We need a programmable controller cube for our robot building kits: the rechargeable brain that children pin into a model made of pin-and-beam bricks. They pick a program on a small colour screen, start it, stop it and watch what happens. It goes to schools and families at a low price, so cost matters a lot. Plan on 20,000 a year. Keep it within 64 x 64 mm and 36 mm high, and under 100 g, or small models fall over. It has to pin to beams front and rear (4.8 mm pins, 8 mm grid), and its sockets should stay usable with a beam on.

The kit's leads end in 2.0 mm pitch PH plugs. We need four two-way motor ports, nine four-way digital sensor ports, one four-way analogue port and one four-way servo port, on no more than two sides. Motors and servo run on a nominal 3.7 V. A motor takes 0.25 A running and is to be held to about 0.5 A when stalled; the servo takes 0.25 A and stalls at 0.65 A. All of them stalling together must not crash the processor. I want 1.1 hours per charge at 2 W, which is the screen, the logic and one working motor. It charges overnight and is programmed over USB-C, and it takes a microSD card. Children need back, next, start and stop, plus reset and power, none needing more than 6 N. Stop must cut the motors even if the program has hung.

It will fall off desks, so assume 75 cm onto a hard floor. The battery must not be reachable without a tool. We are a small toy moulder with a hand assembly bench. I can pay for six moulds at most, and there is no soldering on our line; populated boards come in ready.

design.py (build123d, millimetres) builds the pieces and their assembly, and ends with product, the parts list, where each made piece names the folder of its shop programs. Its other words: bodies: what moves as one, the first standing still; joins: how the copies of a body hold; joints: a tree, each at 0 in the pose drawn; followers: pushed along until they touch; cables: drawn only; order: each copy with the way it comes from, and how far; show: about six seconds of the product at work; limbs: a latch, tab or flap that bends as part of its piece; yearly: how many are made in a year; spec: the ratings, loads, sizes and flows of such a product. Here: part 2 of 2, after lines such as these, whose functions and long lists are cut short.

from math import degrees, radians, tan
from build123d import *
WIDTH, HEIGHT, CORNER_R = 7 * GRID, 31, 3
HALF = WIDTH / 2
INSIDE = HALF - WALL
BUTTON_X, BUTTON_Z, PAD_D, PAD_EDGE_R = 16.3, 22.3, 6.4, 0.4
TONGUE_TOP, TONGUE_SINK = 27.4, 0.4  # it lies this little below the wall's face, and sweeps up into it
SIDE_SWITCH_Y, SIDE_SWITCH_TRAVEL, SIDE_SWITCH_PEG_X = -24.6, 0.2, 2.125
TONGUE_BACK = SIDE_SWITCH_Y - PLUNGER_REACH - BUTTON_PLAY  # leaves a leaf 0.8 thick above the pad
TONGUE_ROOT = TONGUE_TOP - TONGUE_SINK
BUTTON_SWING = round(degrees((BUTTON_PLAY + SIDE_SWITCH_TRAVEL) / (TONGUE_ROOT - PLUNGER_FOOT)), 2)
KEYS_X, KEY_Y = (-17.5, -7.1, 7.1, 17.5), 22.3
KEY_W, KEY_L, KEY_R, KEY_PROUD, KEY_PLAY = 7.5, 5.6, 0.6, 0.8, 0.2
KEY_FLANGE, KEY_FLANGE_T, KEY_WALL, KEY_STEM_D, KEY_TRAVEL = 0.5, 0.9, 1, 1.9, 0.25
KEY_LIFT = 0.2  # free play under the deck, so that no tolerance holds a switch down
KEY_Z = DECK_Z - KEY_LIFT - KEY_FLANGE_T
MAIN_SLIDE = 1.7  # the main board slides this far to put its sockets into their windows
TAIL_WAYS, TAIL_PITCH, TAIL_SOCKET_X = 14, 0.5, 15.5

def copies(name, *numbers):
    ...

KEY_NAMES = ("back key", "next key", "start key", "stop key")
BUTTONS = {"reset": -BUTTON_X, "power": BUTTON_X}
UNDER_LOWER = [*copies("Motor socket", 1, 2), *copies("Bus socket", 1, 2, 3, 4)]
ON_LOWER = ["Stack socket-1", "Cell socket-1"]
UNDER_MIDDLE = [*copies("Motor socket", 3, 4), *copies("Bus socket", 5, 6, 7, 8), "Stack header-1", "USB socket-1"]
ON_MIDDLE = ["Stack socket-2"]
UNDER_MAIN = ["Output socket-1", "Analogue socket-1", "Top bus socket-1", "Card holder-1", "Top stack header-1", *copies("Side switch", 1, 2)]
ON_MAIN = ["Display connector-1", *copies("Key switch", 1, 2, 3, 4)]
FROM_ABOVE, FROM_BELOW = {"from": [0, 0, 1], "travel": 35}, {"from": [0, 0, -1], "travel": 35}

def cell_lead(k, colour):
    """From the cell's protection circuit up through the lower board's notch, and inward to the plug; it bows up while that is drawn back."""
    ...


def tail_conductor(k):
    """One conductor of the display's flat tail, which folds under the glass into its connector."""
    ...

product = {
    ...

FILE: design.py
    "joints": [
        *[{"name": name, "type": "slide", "on": "case", "moves": name, "at": [x, KEY_Y, KEY_Z], "axis": [0, 0, -1], "range": [-KEY_LIFT, KEY_TRAVEL]} for name, x in zip(KEY_NAMES, KEYS_X)],
        *[{"name": f"{name} plunger", "type": "slide", "on": "case", "moves": f"{name} plunger", "at": [x, KEY_Y, KEY_Z], "axis": [0, 0, -1], "range": [0, KEY_TRAVEL]} for name, x in zip(KEY_NAMES, KEYS_X)],
        *[{"name": f"{name} plunger", "type": "slide", "on": "case", "moves": f"{name} plunger", "at": [x, SIDE_SWITCH_Y, BUTTON_Z], "axis": [0, 1, 0], "range": [0, SIDE_SWITCH_TRAVEL]} for name, x in BUTTONS.items()],
    ],
    "limbs": [
        {"name": f"{name} button", "of": "Upper shell-1", "at": [x, (TONGUE_BACK - HALF + TONGUE_SINK) / 2, TONGUE_ROOT], "axis": [1, 0, 0], "range": [0, BUTTON_SWING],
         "box": [[x - PAD_D / 2 - 0.01, -HALF - 0.01, BUTTON_Z - PAD_D / 2 - 0.01], [x + PAD_D / 2 + 0.01, -INSIDE, TONGUE_ROOT]]}
        for name, x in BUTTONS.items()
    ],
    # The dome inside each switch pushes its plunger out against the key or the tongue.
    "followers": [
        *[{"joint": f"{name} plunger", "between": [f"Key plunger-{n}", f"Key-{n}"], "toward": -1} for n, name in enumerate(KEY_NAMES, 1)],
        *[{"joint": f"{name} plunger", "between": [f"Side plunger-{n}", f"{name} button"], "toward": -1} for n, name in enumerate(BUTTONS, 1)],
    ],
    # Rails
    #   VBUS    5 V 1 A            USB socket, down the stack to the charger (255 mA) and through a diode to VSYS: plugged in, the logic is always on
    #   VFUSED  3 to 4.2 V 3.5 A   cell, two red and two black leads, keyed plug, resettable fuse; 1.9 A with all running, 3.4 A with all stalled
    #   VMOTOR  3 to 4.2 V 2.7 A   from VFUSED through the motor switch, on two stack pins: four motors and the servo, and nothing else
    #   VSYS    4.25 V 0.8 A       from VFUSED through the main switch and a step-up converter, which holds it down to 2.5 V: logic and ports take 0.46 A
    #   +3V3    3.3 V              a regulator on each board; the main board's (0.4 A) feeds the display by its flat tail
    #   VPORT   3.3 V 0.6 A        a second, short-proof regulator on each board, to its white and blue sockets
    # Outputs and inputs
    #   Motor sockets  an H-bridge of four MOSFETs each, on their own board: 0.25 A running, cut back at 0.51 A; a bridge brakes by shorting its motor
    #   Red socket     two outputs (servo pulses), and VMOTOR through a 0.5 A resettable fuse: a small servo runs on 0.25 A and stalls at 0.65 A
    #   Blue socket    two analogue inputs
    #   White sockets  an I2C bus of its own each, with pull-ups, series resistors and surge diodes; none shares the bus of the motor commands
    #   Stop key       clears a flip-flop, which opens the motor switch, for motors and servo alike; only the start key sets it again
    #   Power button   toggles main and motor switch by an on/off chip, without the processor; both close softly
    #   Thermistor     the yellow lead: it stops charging outside 0 to 45 C, and the lower port processor switches off at 55 C or on a flat cell
    "cables": [
        *[cell_lead(k, colour) for k, colour in enumerate(("red", "black", "yellow", "black", "red"))],
        *[tail_conductor(k) for k in range(TAIL_WAYS)],
    ],
    "order": [
        {"group": "lower board", "steps": [
            {"put": ["Lower board-1"]},
            {"put": ON_LOWER, **FROM_ABOVE},
            {"put": UNDER_LOWER, **FROM_BELOW},
            {"put": ["Insulating film-1"], **FROM_BELOW}]},
        {"group": "middle board", "steps": [
            {"put": ["Middle board-1"]},
            {"put": ON_MIDDLE, **FROM_ABOVE},
            {"put": UNDER_MIDDLE, **FROM_BELOW}]},
        {"group": "main board", "steps": [
            {"put": ["Main board-1"]},
            {"put": [*ON_MAIN, *copies("Key plunger", 1, 2, 3, 4)], **FROM_ABOVE},
            {"put": [*UNDER_MAIN, *copies("Side plunger", 1, 2)], **FROM_BELOW},
            {"put": ["Display tape-1"], **FROM_ABOVE},
            {"put": ["Display-1"], **FROM_ABOVE}]},  # it first lies beside the board while its tail is latched, and is folded over
        {"group": "top", "steps": [
            {"put": ["Upper shell-1"]},
            {"put": [*copies("Key", 1, 2, 3, 4), *copies("Light bar", 1, 2)], **FROM_BELOW},
            {"put": ["@main board"], "path": [[-MAIN_SLIDE, 0, 0], [0, 0, -25]]},
            {"put": copies("Board screw", 1, 2, 3), **FROM_BELOW}]},
        {"group": "window", "steps": [
            {"put": ["Panel-1"]},
            {"put": ["Lens-1"], **FROM_BELOW}]},
        {"put": ["Base-1"]},
        {"put": ["Cell tape-1"], **FROM_ABOVE},
        {"put": ["Cell-1"], **FROM_ABOVE},
        {"put": ["@lower board"], **FROM_ABOVE},
        {"put": ["Cell plug-1"], "path": [[-5.5, 0, 0], [0, 0, 20]]},
        {"put": ["Middle frame-1"], **FROM_ABOVE},
        {"put": ["@middle board"], **FROM_ABOVE},
        {"put": ["@top"], **FROM_ABOVE},
        {"put": copies("Screw", 1, 2, 3, 4), **FROM_BELOW},
        {"put": ["@window"], **FROM_ABOVE},
    ],
    "show": [
        {"move": {"power button": BUTTON_SWING}, "seconds": 0.5},
        {"move": {"power button": 0}, "light": True, "seconds": 0.5},
        *[{"move": {name: depth}, "seconds": 0.5} for name in ("next key", "back key", "start key", "stop key") for depth in (KEY_TRAVEL, 0)],
        {"move": {"reset button": BUTTON_SWING}, "seconds": 0.5},
        {"move": {"reset button": 0}, "seconds": 0.5},
    ],
    "spec": {
        "size": [WIDTH, WIDTH, HEIGHT + KEY_PROUD],
        "grams": 80,
        "volts": 3.7,
        "watts": 2,  # from the cell, with logic, display and one loaded motor
        "run_hours": 1.1,
    },
}
